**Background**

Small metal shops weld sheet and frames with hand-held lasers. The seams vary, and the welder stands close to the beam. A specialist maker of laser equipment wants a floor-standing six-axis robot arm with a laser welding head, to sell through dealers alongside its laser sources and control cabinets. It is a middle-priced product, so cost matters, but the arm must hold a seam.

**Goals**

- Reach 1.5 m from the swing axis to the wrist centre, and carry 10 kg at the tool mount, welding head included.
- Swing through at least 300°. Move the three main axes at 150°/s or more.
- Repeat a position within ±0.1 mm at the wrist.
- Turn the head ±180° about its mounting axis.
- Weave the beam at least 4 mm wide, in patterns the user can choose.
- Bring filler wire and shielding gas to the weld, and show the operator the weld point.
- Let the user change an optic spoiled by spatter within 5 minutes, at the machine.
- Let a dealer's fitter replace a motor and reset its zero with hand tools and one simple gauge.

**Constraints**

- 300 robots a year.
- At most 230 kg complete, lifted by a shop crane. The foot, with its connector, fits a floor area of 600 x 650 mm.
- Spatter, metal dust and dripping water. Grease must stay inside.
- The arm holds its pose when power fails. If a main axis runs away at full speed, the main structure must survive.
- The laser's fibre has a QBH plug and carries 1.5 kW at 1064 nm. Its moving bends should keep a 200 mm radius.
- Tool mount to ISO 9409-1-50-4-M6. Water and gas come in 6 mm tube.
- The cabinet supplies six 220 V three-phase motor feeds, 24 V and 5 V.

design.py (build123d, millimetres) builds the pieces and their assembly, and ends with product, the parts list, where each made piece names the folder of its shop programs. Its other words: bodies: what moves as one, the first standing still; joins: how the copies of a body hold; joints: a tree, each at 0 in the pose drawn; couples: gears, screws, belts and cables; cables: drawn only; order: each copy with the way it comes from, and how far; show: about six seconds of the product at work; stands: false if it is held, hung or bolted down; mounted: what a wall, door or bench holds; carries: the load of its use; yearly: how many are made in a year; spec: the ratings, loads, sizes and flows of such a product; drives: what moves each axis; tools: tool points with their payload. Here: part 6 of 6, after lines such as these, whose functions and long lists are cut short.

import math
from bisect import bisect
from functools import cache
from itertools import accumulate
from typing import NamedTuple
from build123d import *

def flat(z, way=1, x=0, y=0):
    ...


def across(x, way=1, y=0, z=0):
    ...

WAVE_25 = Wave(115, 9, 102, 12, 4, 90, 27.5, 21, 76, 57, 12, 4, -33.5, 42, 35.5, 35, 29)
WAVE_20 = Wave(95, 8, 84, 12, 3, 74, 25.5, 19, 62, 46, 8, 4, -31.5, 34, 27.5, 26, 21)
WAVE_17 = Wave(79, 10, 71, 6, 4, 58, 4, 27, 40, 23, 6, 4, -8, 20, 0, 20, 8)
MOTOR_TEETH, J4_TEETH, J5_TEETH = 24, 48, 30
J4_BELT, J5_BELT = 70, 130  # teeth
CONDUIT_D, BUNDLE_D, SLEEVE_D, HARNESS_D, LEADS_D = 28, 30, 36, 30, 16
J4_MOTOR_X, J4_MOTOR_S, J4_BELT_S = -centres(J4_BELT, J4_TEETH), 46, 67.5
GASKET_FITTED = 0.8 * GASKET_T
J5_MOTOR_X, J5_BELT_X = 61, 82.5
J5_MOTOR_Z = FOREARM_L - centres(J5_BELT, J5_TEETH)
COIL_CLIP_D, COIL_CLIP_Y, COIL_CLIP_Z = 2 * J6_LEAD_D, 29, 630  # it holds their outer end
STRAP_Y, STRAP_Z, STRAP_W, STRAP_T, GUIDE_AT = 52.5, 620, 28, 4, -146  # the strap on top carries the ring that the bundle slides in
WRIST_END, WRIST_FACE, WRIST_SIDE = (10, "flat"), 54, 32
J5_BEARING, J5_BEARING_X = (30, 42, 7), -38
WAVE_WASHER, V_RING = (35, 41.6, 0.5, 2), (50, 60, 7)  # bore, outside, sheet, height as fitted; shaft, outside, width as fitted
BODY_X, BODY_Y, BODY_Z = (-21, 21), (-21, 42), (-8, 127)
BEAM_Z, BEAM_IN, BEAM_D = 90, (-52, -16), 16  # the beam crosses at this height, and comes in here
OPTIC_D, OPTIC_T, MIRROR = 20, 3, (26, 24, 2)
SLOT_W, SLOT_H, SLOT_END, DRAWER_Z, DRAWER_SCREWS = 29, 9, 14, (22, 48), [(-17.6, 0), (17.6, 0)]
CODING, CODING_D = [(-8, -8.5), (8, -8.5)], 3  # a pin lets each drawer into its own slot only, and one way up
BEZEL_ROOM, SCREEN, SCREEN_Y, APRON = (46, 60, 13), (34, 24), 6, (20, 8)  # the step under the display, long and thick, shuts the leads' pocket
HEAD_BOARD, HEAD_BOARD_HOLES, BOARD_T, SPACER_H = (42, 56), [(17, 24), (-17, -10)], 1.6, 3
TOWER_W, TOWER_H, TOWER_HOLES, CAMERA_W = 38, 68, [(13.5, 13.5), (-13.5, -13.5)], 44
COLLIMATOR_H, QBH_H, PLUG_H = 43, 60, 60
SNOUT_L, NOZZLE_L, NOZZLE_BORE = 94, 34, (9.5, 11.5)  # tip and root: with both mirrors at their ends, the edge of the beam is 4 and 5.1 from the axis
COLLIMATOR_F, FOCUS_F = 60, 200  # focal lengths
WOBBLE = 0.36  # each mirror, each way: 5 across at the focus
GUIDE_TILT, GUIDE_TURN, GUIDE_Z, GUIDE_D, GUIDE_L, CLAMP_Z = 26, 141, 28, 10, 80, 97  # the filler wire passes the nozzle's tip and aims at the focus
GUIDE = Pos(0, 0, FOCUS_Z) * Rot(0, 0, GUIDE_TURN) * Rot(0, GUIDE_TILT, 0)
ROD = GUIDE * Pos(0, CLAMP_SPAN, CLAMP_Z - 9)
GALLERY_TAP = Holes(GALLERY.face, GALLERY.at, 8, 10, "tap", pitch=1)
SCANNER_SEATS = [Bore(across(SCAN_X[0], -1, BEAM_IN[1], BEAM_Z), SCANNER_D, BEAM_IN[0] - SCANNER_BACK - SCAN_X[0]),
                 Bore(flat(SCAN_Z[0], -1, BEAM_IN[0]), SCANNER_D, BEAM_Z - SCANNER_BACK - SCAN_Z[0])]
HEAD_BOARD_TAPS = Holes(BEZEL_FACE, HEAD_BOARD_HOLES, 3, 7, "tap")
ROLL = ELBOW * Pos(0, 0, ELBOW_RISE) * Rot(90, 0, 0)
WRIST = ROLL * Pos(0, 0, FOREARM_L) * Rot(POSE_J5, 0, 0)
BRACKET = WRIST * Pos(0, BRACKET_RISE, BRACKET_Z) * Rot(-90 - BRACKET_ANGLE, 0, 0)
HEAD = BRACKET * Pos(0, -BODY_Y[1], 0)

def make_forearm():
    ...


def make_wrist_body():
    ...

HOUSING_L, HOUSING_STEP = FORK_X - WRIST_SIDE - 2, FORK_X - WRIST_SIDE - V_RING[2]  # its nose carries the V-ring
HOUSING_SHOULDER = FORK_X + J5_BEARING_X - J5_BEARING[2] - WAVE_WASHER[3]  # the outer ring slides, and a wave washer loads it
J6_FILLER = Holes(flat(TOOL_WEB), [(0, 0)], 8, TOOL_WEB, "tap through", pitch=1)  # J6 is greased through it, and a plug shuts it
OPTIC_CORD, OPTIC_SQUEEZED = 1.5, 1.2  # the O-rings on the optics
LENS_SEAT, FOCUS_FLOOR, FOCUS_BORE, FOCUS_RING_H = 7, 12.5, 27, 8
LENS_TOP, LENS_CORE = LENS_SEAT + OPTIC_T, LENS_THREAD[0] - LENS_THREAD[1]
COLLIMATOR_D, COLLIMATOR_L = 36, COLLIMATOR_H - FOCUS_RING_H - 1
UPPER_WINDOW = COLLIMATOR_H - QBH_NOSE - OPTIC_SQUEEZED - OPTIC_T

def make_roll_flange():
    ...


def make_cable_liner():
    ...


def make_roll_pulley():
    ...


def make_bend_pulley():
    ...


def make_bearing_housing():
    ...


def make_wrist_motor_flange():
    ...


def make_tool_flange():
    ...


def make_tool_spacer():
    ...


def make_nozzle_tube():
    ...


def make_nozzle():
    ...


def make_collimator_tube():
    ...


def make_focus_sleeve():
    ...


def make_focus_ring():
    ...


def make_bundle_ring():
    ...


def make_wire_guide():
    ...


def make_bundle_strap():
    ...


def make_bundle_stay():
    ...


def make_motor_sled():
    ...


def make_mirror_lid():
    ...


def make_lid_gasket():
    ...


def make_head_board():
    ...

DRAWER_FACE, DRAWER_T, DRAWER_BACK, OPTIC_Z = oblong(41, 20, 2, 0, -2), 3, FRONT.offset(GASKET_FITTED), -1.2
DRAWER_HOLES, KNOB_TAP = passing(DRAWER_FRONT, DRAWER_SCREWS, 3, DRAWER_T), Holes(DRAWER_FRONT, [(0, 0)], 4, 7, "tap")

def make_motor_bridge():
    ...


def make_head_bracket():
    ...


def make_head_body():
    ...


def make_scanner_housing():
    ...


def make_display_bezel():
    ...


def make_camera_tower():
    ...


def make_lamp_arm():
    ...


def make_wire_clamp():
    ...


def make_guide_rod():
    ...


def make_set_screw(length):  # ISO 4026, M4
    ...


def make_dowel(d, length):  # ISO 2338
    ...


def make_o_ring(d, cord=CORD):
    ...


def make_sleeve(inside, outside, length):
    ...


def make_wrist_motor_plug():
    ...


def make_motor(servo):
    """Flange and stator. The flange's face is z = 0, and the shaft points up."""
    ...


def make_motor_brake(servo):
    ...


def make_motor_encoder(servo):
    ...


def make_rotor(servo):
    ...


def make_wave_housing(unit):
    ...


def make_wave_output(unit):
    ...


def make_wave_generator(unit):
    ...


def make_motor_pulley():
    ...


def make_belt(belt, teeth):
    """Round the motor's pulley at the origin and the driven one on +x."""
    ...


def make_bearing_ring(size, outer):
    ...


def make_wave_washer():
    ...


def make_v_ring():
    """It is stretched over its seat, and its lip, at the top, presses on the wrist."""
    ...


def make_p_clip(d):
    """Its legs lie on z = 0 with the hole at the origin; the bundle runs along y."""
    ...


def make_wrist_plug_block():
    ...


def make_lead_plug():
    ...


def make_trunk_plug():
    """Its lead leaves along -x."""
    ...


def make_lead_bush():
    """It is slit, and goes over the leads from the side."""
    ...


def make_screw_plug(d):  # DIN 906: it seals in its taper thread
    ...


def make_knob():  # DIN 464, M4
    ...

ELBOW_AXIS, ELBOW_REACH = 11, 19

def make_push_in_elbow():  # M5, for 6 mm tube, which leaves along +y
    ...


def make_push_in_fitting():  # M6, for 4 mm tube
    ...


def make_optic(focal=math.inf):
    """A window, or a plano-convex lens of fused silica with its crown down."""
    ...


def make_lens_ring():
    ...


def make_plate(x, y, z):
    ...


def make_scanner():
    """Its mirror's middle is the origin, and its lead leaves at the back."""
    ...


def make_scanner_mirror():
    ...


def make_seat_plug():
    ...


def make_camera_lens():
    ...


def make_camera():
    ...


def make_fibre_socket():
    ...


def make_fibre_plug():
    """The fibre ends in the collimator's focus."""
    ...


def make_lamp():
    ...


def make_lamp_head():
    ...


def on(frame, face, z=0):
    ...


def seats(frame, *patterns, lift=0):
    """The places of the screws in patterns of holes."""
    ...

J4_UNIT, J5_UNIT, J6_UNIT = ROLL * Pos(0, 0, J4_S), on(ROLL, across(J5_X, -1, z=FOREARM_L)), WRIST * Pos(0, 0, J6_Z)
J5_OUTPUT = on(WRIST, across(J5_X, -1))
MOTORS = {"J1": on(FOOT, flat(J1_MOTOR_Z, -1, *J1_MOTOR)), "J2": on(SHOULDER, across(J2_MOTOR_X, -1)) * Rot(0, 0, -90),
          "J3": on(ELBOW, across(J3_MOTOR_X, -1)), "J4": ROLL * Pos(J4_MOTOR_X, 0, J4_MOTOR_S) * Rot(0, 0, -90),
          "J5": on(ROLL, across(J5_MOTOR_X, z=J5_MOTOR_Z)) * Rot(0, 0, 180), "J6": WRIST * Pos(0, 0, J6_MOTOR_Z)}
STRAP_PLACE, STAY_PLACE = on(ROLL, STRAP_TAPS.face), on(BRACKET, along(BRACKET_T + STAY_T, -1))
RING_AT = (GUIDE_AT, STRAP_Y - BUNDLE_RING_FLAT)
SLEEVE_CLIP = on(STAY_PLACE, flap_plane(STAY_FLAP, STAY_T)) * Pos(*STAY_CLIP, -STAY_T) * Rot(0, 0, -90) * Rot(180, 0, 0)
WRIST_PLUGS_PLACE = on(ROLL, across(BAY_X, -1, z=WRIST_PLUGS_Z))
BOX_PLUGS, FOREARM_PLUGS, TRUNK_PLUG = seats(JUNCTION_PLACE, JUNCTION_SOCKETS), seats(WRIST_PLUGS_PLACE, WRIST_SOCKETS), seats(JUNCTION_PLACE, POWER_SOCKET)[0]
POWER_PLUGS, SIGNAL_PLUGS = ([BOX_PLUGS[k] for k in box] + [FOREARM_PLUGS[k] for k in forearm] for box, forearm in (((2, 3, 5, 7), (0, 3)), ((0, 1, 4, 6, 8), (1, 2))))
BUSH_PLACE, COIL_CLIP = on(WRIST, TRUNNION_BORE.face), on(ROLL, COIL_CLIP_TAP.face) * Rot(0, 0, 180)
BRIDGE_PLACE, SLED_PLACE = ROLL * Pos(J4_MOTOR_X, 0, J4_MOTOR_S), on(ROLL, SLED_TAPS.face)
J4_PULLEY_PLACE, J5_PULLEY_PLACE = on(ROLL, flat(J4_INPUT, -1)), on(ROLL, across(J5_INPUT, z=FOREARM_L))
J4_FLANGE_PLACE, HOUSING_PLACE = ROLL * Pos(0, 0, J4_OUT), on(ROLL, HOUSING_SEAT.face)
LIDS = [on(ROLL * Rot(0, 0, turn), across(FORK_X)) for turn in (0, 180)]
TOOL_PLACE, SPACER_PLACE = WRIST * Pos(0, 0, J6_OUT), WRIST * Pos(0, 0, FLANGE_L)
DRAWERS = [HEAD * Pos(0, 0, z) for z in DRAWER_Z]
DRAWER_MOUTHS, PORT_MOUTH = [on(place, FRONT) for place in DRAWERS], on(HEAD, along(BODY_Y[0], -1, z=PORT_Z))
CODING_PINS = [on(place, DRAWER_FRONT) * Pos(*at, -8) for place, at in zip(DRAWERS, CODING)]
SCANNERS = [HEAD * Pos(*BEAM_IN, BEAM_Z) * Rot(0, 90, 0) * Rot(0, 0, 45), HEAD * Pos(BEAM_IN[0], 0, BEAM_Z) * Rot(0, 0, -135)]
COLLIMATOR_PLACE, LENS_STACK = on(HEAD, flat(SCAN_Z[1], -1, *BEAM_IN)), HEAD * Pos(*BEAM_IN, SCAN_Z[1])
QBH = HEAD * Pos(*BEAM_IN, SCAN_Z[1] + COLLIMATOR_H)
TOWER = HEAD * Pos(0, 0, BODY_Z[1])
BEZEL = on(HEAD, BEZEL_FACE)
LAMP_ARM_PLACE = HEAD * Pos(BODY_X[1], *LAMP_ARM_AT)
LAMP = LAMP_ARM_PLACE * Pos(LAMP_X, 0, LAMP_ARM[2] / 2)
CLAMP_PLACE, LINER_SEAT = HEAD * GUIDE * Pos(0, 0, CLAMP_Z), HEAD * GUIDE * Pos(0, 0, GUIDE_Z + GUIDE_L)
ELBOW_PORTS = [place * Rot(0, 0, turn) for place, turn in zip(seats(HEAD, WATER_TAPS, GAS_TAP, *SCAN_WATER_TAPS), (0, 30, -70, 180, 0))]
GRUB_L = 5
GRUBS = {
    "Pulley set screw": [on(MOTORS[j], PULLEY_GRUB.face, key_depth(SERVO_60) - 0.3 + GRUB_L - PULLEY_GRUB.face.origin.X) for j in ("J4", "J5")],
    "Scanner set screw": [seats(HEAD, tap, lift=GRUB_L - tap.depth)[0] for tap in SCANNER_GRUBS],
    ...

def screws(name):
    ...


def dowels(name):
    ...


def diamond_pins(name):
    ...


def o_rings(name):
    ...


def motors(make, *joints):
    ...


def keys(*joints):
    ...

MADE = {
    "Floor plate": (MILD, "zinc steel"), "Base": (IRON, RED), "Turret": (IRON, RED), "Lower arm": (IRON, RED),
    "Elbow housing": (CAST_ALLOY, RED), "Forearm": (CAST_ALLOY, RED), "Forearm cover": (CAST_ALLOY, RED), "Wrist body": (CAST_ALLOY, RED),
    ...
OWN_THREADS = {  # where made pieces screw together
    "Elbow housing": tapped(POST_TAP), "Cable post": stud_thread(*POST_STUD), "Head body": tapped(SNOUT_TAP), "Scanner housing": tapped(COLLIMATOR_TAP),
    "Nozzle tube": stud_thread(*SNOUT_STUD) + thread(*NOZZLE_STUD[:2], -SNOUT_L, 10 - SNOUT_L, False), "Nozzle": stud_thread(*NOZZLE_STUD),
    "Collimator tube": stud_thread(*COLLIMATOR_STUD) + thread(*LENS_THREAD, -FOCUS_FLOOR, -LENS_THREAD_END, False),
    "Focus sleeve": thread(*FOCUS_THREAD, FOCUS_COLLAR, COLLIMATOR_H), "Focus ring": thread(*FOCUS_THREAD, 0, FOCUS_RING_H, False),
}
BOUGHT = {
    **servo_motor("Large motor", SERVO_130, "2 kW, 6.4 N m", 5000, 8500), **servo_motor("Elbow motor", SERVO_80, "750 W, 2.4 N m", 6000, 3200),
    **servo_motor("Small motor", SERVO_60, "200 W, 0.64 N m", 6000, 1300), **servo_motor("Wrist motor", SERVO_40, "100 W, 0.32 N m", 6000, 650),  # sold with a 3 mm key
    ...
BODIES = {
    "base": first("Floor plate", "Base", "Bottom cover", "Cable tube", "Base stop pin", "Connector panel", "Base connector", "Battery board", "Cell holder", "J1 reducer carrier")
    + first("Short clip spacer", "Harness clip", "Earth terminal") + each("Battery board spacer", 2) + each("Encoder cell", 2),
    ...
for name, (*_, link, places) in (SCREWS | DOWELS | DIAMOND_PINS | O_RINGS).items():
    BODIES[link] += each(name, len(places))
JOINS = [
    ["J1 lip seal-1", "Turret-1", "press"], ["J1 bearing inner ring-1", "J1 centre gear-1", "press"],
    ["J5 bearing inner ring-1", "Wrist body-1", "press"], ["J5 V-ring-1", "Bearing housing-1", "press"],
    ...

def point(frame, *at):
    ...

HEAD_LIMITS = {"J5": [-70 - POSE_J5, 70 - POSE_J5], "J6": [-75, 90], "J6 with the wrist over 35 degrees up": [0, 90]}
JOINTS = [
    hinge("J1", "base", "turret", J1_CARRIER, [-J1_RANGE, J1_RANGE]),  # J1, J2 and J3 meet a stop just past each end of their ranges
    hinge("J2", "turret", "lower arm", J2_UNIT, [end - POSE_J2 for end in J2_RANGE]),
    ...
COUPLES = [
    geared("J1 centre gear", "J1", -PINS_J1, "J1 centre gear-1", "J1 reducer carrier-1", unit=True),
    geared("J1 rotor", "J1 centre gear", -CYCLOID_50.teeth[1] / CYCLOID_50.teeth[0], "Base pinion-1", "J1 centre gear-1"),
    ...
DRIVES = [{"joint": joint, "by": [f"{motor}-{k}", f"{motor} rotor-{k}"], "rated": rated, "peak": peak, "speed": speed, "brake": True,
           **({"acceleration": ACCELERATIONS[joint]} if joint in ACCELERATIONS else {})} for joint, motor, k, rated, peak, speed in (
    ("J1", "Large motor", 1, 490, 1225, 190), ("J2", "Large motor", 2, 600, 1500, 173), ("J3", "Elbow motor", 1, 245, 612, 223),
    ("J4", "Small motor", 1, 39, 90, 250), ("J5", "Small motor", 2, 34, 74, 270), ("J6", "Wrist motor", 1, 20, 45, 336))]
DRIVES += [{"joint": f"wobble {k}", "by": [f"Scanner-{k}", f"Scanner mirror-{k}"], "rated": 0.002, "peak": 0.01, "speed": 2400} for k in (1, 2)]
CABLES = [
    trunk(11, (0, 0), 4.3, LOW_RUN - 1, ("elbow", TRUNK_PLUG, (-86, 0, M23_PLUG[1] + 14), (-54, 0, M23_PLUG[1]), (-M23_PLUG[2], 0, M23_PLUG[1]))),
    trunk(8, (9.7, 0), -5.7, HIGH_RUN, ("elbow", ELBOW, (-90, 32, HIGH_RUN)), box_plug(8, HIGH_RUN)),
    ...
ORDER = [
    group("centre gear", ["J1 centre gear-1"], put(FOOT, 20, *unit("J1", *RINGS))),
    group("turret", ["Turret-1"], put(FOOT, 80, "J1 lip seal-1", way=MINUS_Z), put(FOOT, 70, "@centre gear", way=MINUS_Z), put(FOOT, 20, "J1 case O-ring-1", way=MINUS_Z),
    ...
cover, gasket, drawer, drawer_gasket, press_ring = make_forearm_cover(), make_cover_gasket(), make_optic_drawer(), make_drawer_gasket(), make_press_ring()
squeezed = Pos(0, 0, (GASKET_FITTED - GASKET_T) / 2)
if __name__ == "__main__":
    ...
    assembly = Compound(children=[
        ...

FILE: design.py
        BRIDGE_PLACE * make_motor_bridge(),  # Motor bridge-1
        *motors(make_motor, "J4", "J5"),  # Small motor
        *motors(make_motor_brake, "J4", "J5"),  # Small motor brake
        *motors(make_motor_encoder, "J4", "J5"),  # Small motor encoder
        *motors(make_rotor, "J4", "J5"),  # Small motor rotor
        *keys("J4", "J5"),  # Small motor key
        *[MOTORS[j] * make_motor_pulley() for j in ("J4", "J5")],  # Motor pulley
        *[place * make_set_screw(GRUB_L) for place in GRUBS["Pulley set screw"]],  # Pulley set screw
        ROLL * Pos(J4_MOTOR_X, 0, J4_BELT_S) * make_belt(J4_BELT, J4_TEETH),  # J4 belt-1
        J4_PULLEY_PLACE * make_roll_pulley(),  # Roll pulley-1
        J4_UNIT * make_wave_housing(WAVE_25),  # J4 reducer housing-1
        J4_UNIT * make_wave_output(WAVE_25),  # J4 reducer output-1
        J4_UNIT * make_wave_generator(WAVE_25),  # J4 wave generator-1
        J4_FLANGE_PLACE * make_roll_flange(),  # Roll flange-1
        J4_FLANGE_PLACE * make_cable_liner(),  # Cable liner-1
        ROLL * make_forearm(),  # Forearm-1
        *[place * squeezed * gasket for place in LIDS],  # Cover gasket
        *[place * Pos(0, 0, GASKET_FITTED) * cover for place in LIDS],  # Forearm cover
        SLED_PLACE * make_motor_sled(),  # Motor sled-1
        on(ROLL, across(J5_BELT_X, z=J5_MOTOR_Z)) * Rot(0, 0, 90) * make_belt(J5_BELT, J5_TEETH),  # J5 belt-1
        J5_PULLEY_PLACE * make_bend_pulley(),  # Bend pulley-1
        J5_UNIT * make_wave_housing(WAVE_20),  # J5 reducer housing-1
        J5_OUTPUT * make_wave_output(WAVE_20),  # J5 reducer output-1
        J5_UNIT * make_wave_generator(WAVE_20),  # J5 wave generator-1
        HOUSING_PLACE * make_bearing_housing(),  # Bearing housing-1
        HOUSING_PLACE * Pos(0, 0, -HOUSING_SHOULDER - WAVE_WASHER[3]) * make_wave_washer(),  # J5 wave washer-1
        on(HOUSING_PLACE, flat(-HOUSING_STEP, -1)) * make_v_ring(),  # J5 V-ring-1
        WRIST_PLUGS_PLACE * make_wrist_plug_block(),  # Wrist plug block-1
        *[place * make_lead_plug() for place in POWER_PLUGS],  # Power plug
        *[place * make_lead_plug() for place in SIGNAL_PLUGS],  # Signal plug
        TRUNK_PLUG * make_trunk_plug(),  # Trunk plug-1
        COIL_CLIP * make_p_clip(COIL_CLIP_D),  # Coil clip-1
        BUSH_PLACE * make_lead_bush(),  # Lead bush-1
        STRAP_PLACE * make_bundle_strap(),  # Bundle strap-1
        STAY_PLACE * make_bundle_stay(),  # Bundle stay-1
        ROLL * Pos(*RING_AT, STRAP_Z) * make_bundle_ring(),  # Bundle ring-1
        SLEEVE_CLIP * make_p_clip(SLEEVE_D),  # Sleeve clip-1
        on(WRIST, across(J5_BEARING_X, -1)) * make_bearing_ring(J5_BEARING, False),  # J5 bearing inner ring-1
        on(WRIST, across(J5_BEARING_X, -1)) * make_bearing_ring(J5_BEARING, True),  # J5 bearing outer ring-1
        WRIST * make_wrist_body(),  # Wrist body-1
        WRIST * Pos(0, 0, WRIST_FACE) * make_wrist_motor_flange(),  # Wrist motor flange-1
        *motors(make_motor, "J6"),  # Wrist motor
        *motors(make_motor_brake, "J6"),  # Wrist motor brake
        *motors(make_motor_encoder, "J6"),  # Wrist motor encoder
        MOTORS["J6"] * make_wrist_motor_plug(),  # Wrist motor plug-1
        *motors(make_rotor, "J6"),  # Wrist motor rotor
        *keys("J6"),  # Wrist motor key
        J6_UNIT * make_wave_housing(WAVE_17),  # J6 reducer housing-1
        J6_UNIT * make_wave_output(WAVE_17),  # J6 reducer output-1
        J6_UNIT * make_wave_generator(WAVE_17),  # J6 wave generator-1
        TOOL_PLACE * make_tool_flange(),  # Tool flange-1
        on(TOOL_PLACE, J6_FILLER.face) * make_screw_plug(J6_FILLER.d),  # J6 grease plug-1
        SPACER_PLACE * make_tool_spacer(),  # Tool spacer-1
        BRACKET * make_head_bracket(),  # Head bracket-1
        HEAD * make_head_body(),  # Head body-1
        HEAD * make_scanner_housing(),  # Scanner housing-1
        *[place * make_scanner() for place in SCANNERS],  # Scanner
        *[place * make_scanner_mirror() for place in SCANNERS],  # Scanner mirror
        on(HEAD, SCANNER_SEATS[1].face) * make_seat_plug(),  # Seat plug-1
        *[place * make_set_screw(GRUB_L) for place in GRUBS["Scanner set screw"]],  # Scanner set screw
        HEAD * Pos(0, 0, BEAM_Z) * Rot(0, 45, 0) * make_plate(*MIRROR),  # Dichroic mirror-1
        PORT_MOUTH * squeezed * make_lid_gasket(),  # Lid gasket-1
        PORT_MOUTH * Pos(0, 0, GASKET_FITTED) * make_mirror_lid(),  # Mirror lid-1
        *[place * drawer for place in DRAWERS],  # Optic drawer
        *[place * squeezed * drawer_gasket for place in DRAWER_MOUTHS],  # Drawer gasket

        *[place * make_dowel(CODING_D, 8) for place in CODING_PINS],  # Coding pin
        *[place * make_optic() for place in (DRAWERS[0] * Pos(0, 0, OPTIC_Z), LENS_STACK * Pos(0, 0, UPPER_WINDOW))],  # Protective window
        DRAWERS[1] * Pos(0, 0, OPTIC_Z + OPTIC_T) * Rot(180, 0, 0) * make_optic(FOCUS_F),  # Focusing lens-1
        *[place * Pos(0, 0, OPTIC_Z + OPTIC_T) * press_ring for place in DRAWERS],  # Press ring
        *[place * Pos(0, 0, (SLOT_H - OPTIC_SQUEEZED) / 2) * make_o_ring(19, OPTIC_CORD) for place in DRAWERS],  # Optic O-ring
        on(DRAWERS[0], KNOB_TAP.face) * make_knob(),  # Drawer knob-1
        BEZEL * Pos(0, 0, SPACER_H) * make_head_board(),  # Head board-1
        *[place * make_sleeve(3.2, 6, SPACER_H) for place in seats(HEAD, HEAD_BOARD_TAPS)],  # Head board spacer
        BEZEL * make_display_bezel(),  # Display bezel-1
        BEZEL * Pos(0, SCREEN_Y, BEZEL_ROOM[2] - 2) * make_plate(SCREEN[0] + 6, SCREEN[1] + 6, 2),  # Display-1
        COLLIMATOR_PLACE * make_collimator_tube(),  # Collimator tube-1
        LENS_STACK * Pos(0, 0, LENS_SEAT) * make_optic(COLLIMATOR_F),  # Collimating lens-1
        LENS_STACK * Pos(0, 0, LENS_TOP) * make_lens_ring(),  # Lens ring-1
        LENS_STACK * make_focus_sleeve(),  # Focus sleeve-1
        LENS_STACK * Pos(0, 0, COLLIMATOR_L) * make_focus_ring(),  # Focus ring-1
        *[place * make_set_screw(GRUB_L) for place in GRUBS["Focus set screw"]],  # Focus set screw
        LENS_STACK * Pos(0, 0, UPPER_WINDOW + OPTIC_T + OPTIC_SQUEEZED / 2) * make_o_ring(16.5, OPTIC_CORD),  # Collimator O-ring-1
        QBH * make_fibre_socket(),  # Fibre socket-1
        QBH * Pos(0, 0, QBH_H) * make_fibre_plug(),  # Fibre plug-1
        TOWER * make_camera_tower(),  # Camera tower-1
        TOWER * Pos(0, 0, TOWER_H) * make_camera_lens(),  # Camera lens-1
        TOWER * Pos(0, 0, TOWER_H) * make_camera(),  # Camera-1
        HEAD * Pos(0, 0, BODY_Z[0]) * make_nozzle_tube(),  # Nozzle tube-1
        HEAD * Pos(0, 0, BODY_Z[0] - SNOUT_L) * make_nozzle(),  # Nozzle-1
        *[place * make_push_in_elbow() for place in ELBOW_PORTS],  # Push-in elbow
        seats(HEAD, GALLERY_TAP)[0] * make_screw_plug(8),  # Gallery plug-1
        LAMP_ARM_PLACE * make_lamp_arm(),  # Lamp arm-1
        LAMP * make_lamp(),  # Lamp gooseneck-1
        LAMP * make_lamp_head(),  # Lamp head-1
        HEAD * ROD * make_guide_rod(),  # Guide rod-1
        CLAMP_PLACE * make_wire_clamp(),  # Wire clamp-1
        HEAD * GUIDE * Pos(0, 0, GUIDE_Z) * make_wire_guide(),  # Wire guide-1
        LINER_SEAT * make_push_in_fitting(),  # Liner fitting-1
        *[place * make_set_screw(GRUB_L) for place in GRUBS["Guide set screw"]],  # Guide set screw
        *dowels("Foot dowel"),  # Foot dowel
        *diamond_pins("Foot diamond pin"),  # Foot diamond pin
        *diamond_pins("J1 dowel"),  # J1 dowel
        *diamond_pins("J2 dowel"),  # J2 dowel
        *diamond_pins("J3 dowel"),  # J3 dowel
        *dowels("Collar dowel"),  # Collar dowel
        *dowels("Flange dowel"),  # Flange dowel
        *dowels("Head dowel"),  # Head dowel
        *diamond_pins("Head diamond pin"),  # Head diamond pin
        *dowels("Scanner dowel"),  # Scanner dowel
        *diamond_pins("Scanner diamond pin"),  # Scanner diamond pin
        *o_rings("Cable tube O-ring"),  # Cable tube O-ring
        *o_rings("J1 carrier O-ring"),  # J1 carrier O-ring
        *o_rings("J1 case O-ring"),  # J1 case O-ring
        *o_rings("Large motor O-ring"),  # Large motor O-ring
        *o_rings("J2 case O-ring"),  # J2 case O-ring
        *o_rings("Motor flange O-ring"),  # Motor flange O-ring
        *o_rings("J2 carrier O-ring"),  # J2 carrier O-ring
        *o_rings("J3 carrier O-ring"),  # J3 carrier O-ring
        *o_rings("J3 case O-ring"),  # J3 case O-ring
        *o_rings("J3 motor O-ring"),  # J3 motor O-ring
        *o_rings("J6 motor O-ring"),  # J6 motor O-ring
        *o_rings("J6 case O-ring"),  # J6 case O-ring
        *o_rings("J6 output O-ring"),  # J6 output O-ring
        *o_rings("Beam O-ring"),  # Beam O-ring
        *o_rings("Focus O-ring"),  # Focus O-ring
        *screws("Foot bolt"),  # Foot bolt
        *screws("J1 carrier screw"),  # J1 carrier screw
        *screws("Cable tube screw"),  # Cable tube screw
        *screws("Bottom cover screw"),  # Bottom cover screw
        *screws("Panel screw"),  # Panel screw
        *screws("Connector screw"),  # Connector screw
        *screws("Battery board screw"),  # Battery board screw
        *screws("Cell holder screw"),  # Cell holder screw
        *screws("Base clip screw"),  # Base clip screw
        *screws("Base earth screw"),  # Base earth screw
        *screws("J1 case screw"),  # J1 case screw
        *screws("J1 motor screw"),  # J1 motor screw
        *screws("J1 pinion screw"),  # J1 pinion screw
        *screws("Harness clip screw"),  # Harness clip screw
        *screws("J2 case screw"),  # J2 case screw
        *screws("Motor flange screw"),  # Motor flange screw
        *screws("J2 motor screw"),  # J2 motor screw
        *screws("J2 gear screw"),  # J2 gear screw
        *screws("Outlet screw"),  # Outlet screw
        *screws("Turret clip screw"),  # Turret clip screw
        *screws("Turret earth screw"),  # Turret earth screw
        *screws("J2 hub screw"),  # J2 hub screw
        *screws("J3 hub screw"),  # J3 hub screw
        *screws("Arm earth screw"),  # Arm earth screw
        *screws("Port screw"),  # Port screw
        *screws("J3 case screw"),  # J3 case screw
        *screws("J3 motor screw"),  # J3 motor screw
        *screws("J3 gear screw"),  # J3 gear screw
        *screws("J4 unit screw"),  # J4 unit screw
        *screws("Tray screw"),  # Tray screw
        *screws("Bridge screw"),  # Bridge screw
        *screws("J4 motor screw"),  # J4 motor screw
        *screws("J4 pulley screw"),  # J4 pulley screw
        *screws("Inlet screw"),  # Inlet screw
        *screws("Plug block screw"),  # Plug block screw
        *screws("Box earth screw"),  # Box earth screw
        *screws("Hood screw"),  # Hood screw
        *screws("Hood clip screw"),  # Hood clip screw
        *screws("Clip post screw"),  # Clip post screw
        *screws("Leads clip screw"),  # Leads clip screw
        *screws("Roll flange screw"),  # Roll flange screw
        *screws("Collar screw"),  # Collar screw
        *screws("J5 unit screw"),  # J5 unit screw
        *screws("Housing screw"),  # Housing screw
        *screws("Sled screw"),  # Sled screw
        *screws("J5 motor screw"),  # J5 motor screw
        *screws("J5 pulley screw"),  # J5 pulley screw
        *screws("Cover screw"),  # Cover screw
        *screws("Wrist plug screw"),  # Wrist plug screw
        *screws("Coil clip screw"),  # Coil clip screw
        *screws("Strap screw"),  # Strap screw
        *screws("Bundle ring screw"),  # Bundle ring screw
        *screws("Wrist screw"),  # Wrist screw
        *screws("J6 motor screw"),  # J6 motor screw
        *screws("J6 unit screw"),  # J6 unit screw
        *screws("J6 generator screw"),  # J6 generator screw
        *screws("Tool flange screw"),  # Tool flange screw
        *screws("Bracket screw"),  # Bracket screw
        *screws("Head screw"),  # Head screw
        *screws("Stay screw"),  # Stay screw
        *screws("Stay clip screw"),  # Stay clip screw
        *screws("Scanner housing screw"),  # Scanner housing screw
        *screws("Drawer screw"),  # Drawer screw
        *screws("Mirror lid screw"),  # Mirror lid screw
        *screws("Head board screw"),  # Head board screw
        *screws("Bezel screw"),  # Bezel screw
        *screws("Tower screw"),  # Tower screw
        *screws("Lamp arm screw"),  # Lamp arm screw
    ])

AXES = [f"J{k}" for k in range(1, 7)]
SEAM = [(-10, 25.4, 34, -3.7, -67.3, -12), (2.7, 24.6, 35.2, 22.9, -68.9, -29.4), (15.1, 26.6, 32.2, 46.3, -72, -43.9), (26.2, 31.2, 25.2, 65.6, -76, -55.5)]
product = {
    "name": "Six-axis laser welding robot",
    "yearly": 300,
    "pieces": {name: {"folder": name.lower().replace(" ", "_"), "material": material, "finish": finish, **({"threads": OWN_THREADS[name]} if name in OWN_THREADS else {})}
               for name, (material, finish) in MADE.items()} | BOUGHT,
    "bodies": BODIES,
    "joins": JOINS,
    "joints": JOINTS,
    "couples": COUPLES,
    "drives": DRIVES,
    "tools": [{"on": "Tool flange-1", "at": point(SPACER_PLACE), "payload_kg": 10, "limits": HEAD_LIMITS}],
    # Supply, all from the controller's cabinet, where the drives, the brake relays and the two-channel stop circuit are; the stop cuts the drives and sets the brakes:
    #   motors: six 220 V three-phase drives; J1 and J2 11 A (33 A peak, 1.5 mm2), J3 4 A (12 A, 0.75 mm2), J4 and J5 1.6 A (5 A, 0.5 mm2), J6 1.1 A (3 A, 0.5 mm2, and 0.25 mm2 in the coil)
    #   contacts: 40 A for J1 and J2 in the base connector, 16 A for the others there, 12 A in the plug blocks of elbow and forearm
    #   earth: 2.5 mm2 from the base connector to the base, and a core in each power lead to its motor's frame; from the turret along the conduit to the lower arm; from the plug block to the box
    #   brakes: 24 V, 3 A in all, one relay output each, in the motors' power leads
    #   encoders: 5 V, 1 A in all, one RS-485 pair each; 3.6 V backup from the two cells, through the battery board and the base connector
    #   J1 and J2 have a power lead (9 mm) and an encoder lead (5 mm) each from the base connector; J3 to J6 share the power trunk (11 mm: 12 phases, earth, four brakes and their return)
    #   and the signal trunk (8 mm: four data pairs, 5 V and backup), which are drawn through the conduits and the lower arm with their contacts crimped on, and get their plugs' housings after;
    #   from the plug block each has two leads; those of J6 end at the forearm's plug block, from where two high-flex leads (4 mm) go through the coil and the trunnion to the motor's plug
    #   head: 24 V, fused at 1 A in the cabinet, and a serial link, from the base connector through J1 into the outside bundle; the head board gives 5 V to the display and to the scanners' position detectors,
    #   and holds each mirror in a closed loop; camera and lamp take 24 V, 0.25 A; the bundle also holds the fibre, two water hoses, the gas hose and the wire liner, which go on from the turret's clip
    #   water: through the scanner housing, the fibre's plug and the head's body, one after the other
    "cables": CABLES,
    "order": ORDER,
    "show": [
        {"move": dict(zip(AXES, (-21.8, 22.4, 25.7, -47.8, -60.1, 24.6))), "seconds": 1.2},
        {"move": dict(zip(AXES, (-21.8, 29, 28.6, -30.2, -67.5, 6.1))), "seconds": 0.4},
        *({"move": {**dict(zip(AXES, pose)), "wobble 1": WOBBLE * (-1) ** k, "wobble 2": -WOBBLE * (-1) ** k}, "seconds": 0.7, "steady": True} for k, pose in enumerate(SEAM)),
        {"move": dict(zip(AXES, (26.2, 24.9, 22.4, 81, -73.3, -73.3))), "seconds": 0.4},
        {"move": dict(zip(AXES, (60, -55, 20, 0, 0, 0))), "seconds": 1.4},
    ],
    "stands": False,
    "mounted": ["Floor plate-1"],
    "carries": [{"on": ["Tool flange-1"], "newtons": 100}],
    "spec": {
        "grams": 187000,  # the arm is estimated at 150 kg; the plate weighs 33 and the head 4
        "volts": 220,
        "mates": [["Tool flange-1", "PCD 50"]],
        "loads": [{"joint": drive["joint"], "newton_metres": drive["peak"]} for drive in DRIVES if drive["joint"] in AXES],
        "flows": [*({"of": "water", "bar": 5, "in": point(ELBOW_PORTS[a], 0, 5, ELBOW_AXIS), "out": point(ELBOW_PORTS[b], 0, 5, ELBOW_AXIS), "bore": 2} for a, b in ((3, 4), (0, 1))),
                  {"of": "argon", "bar": 0.1, "in": point(ELBOW_PORTS[2], 0, 5, ELBOW_AXIS), "out": point(HEAD, 0, 0, BODY_Z[0] - SNOUT_L - NOZZLE_L + 1), "bore": 2}],
    },
}
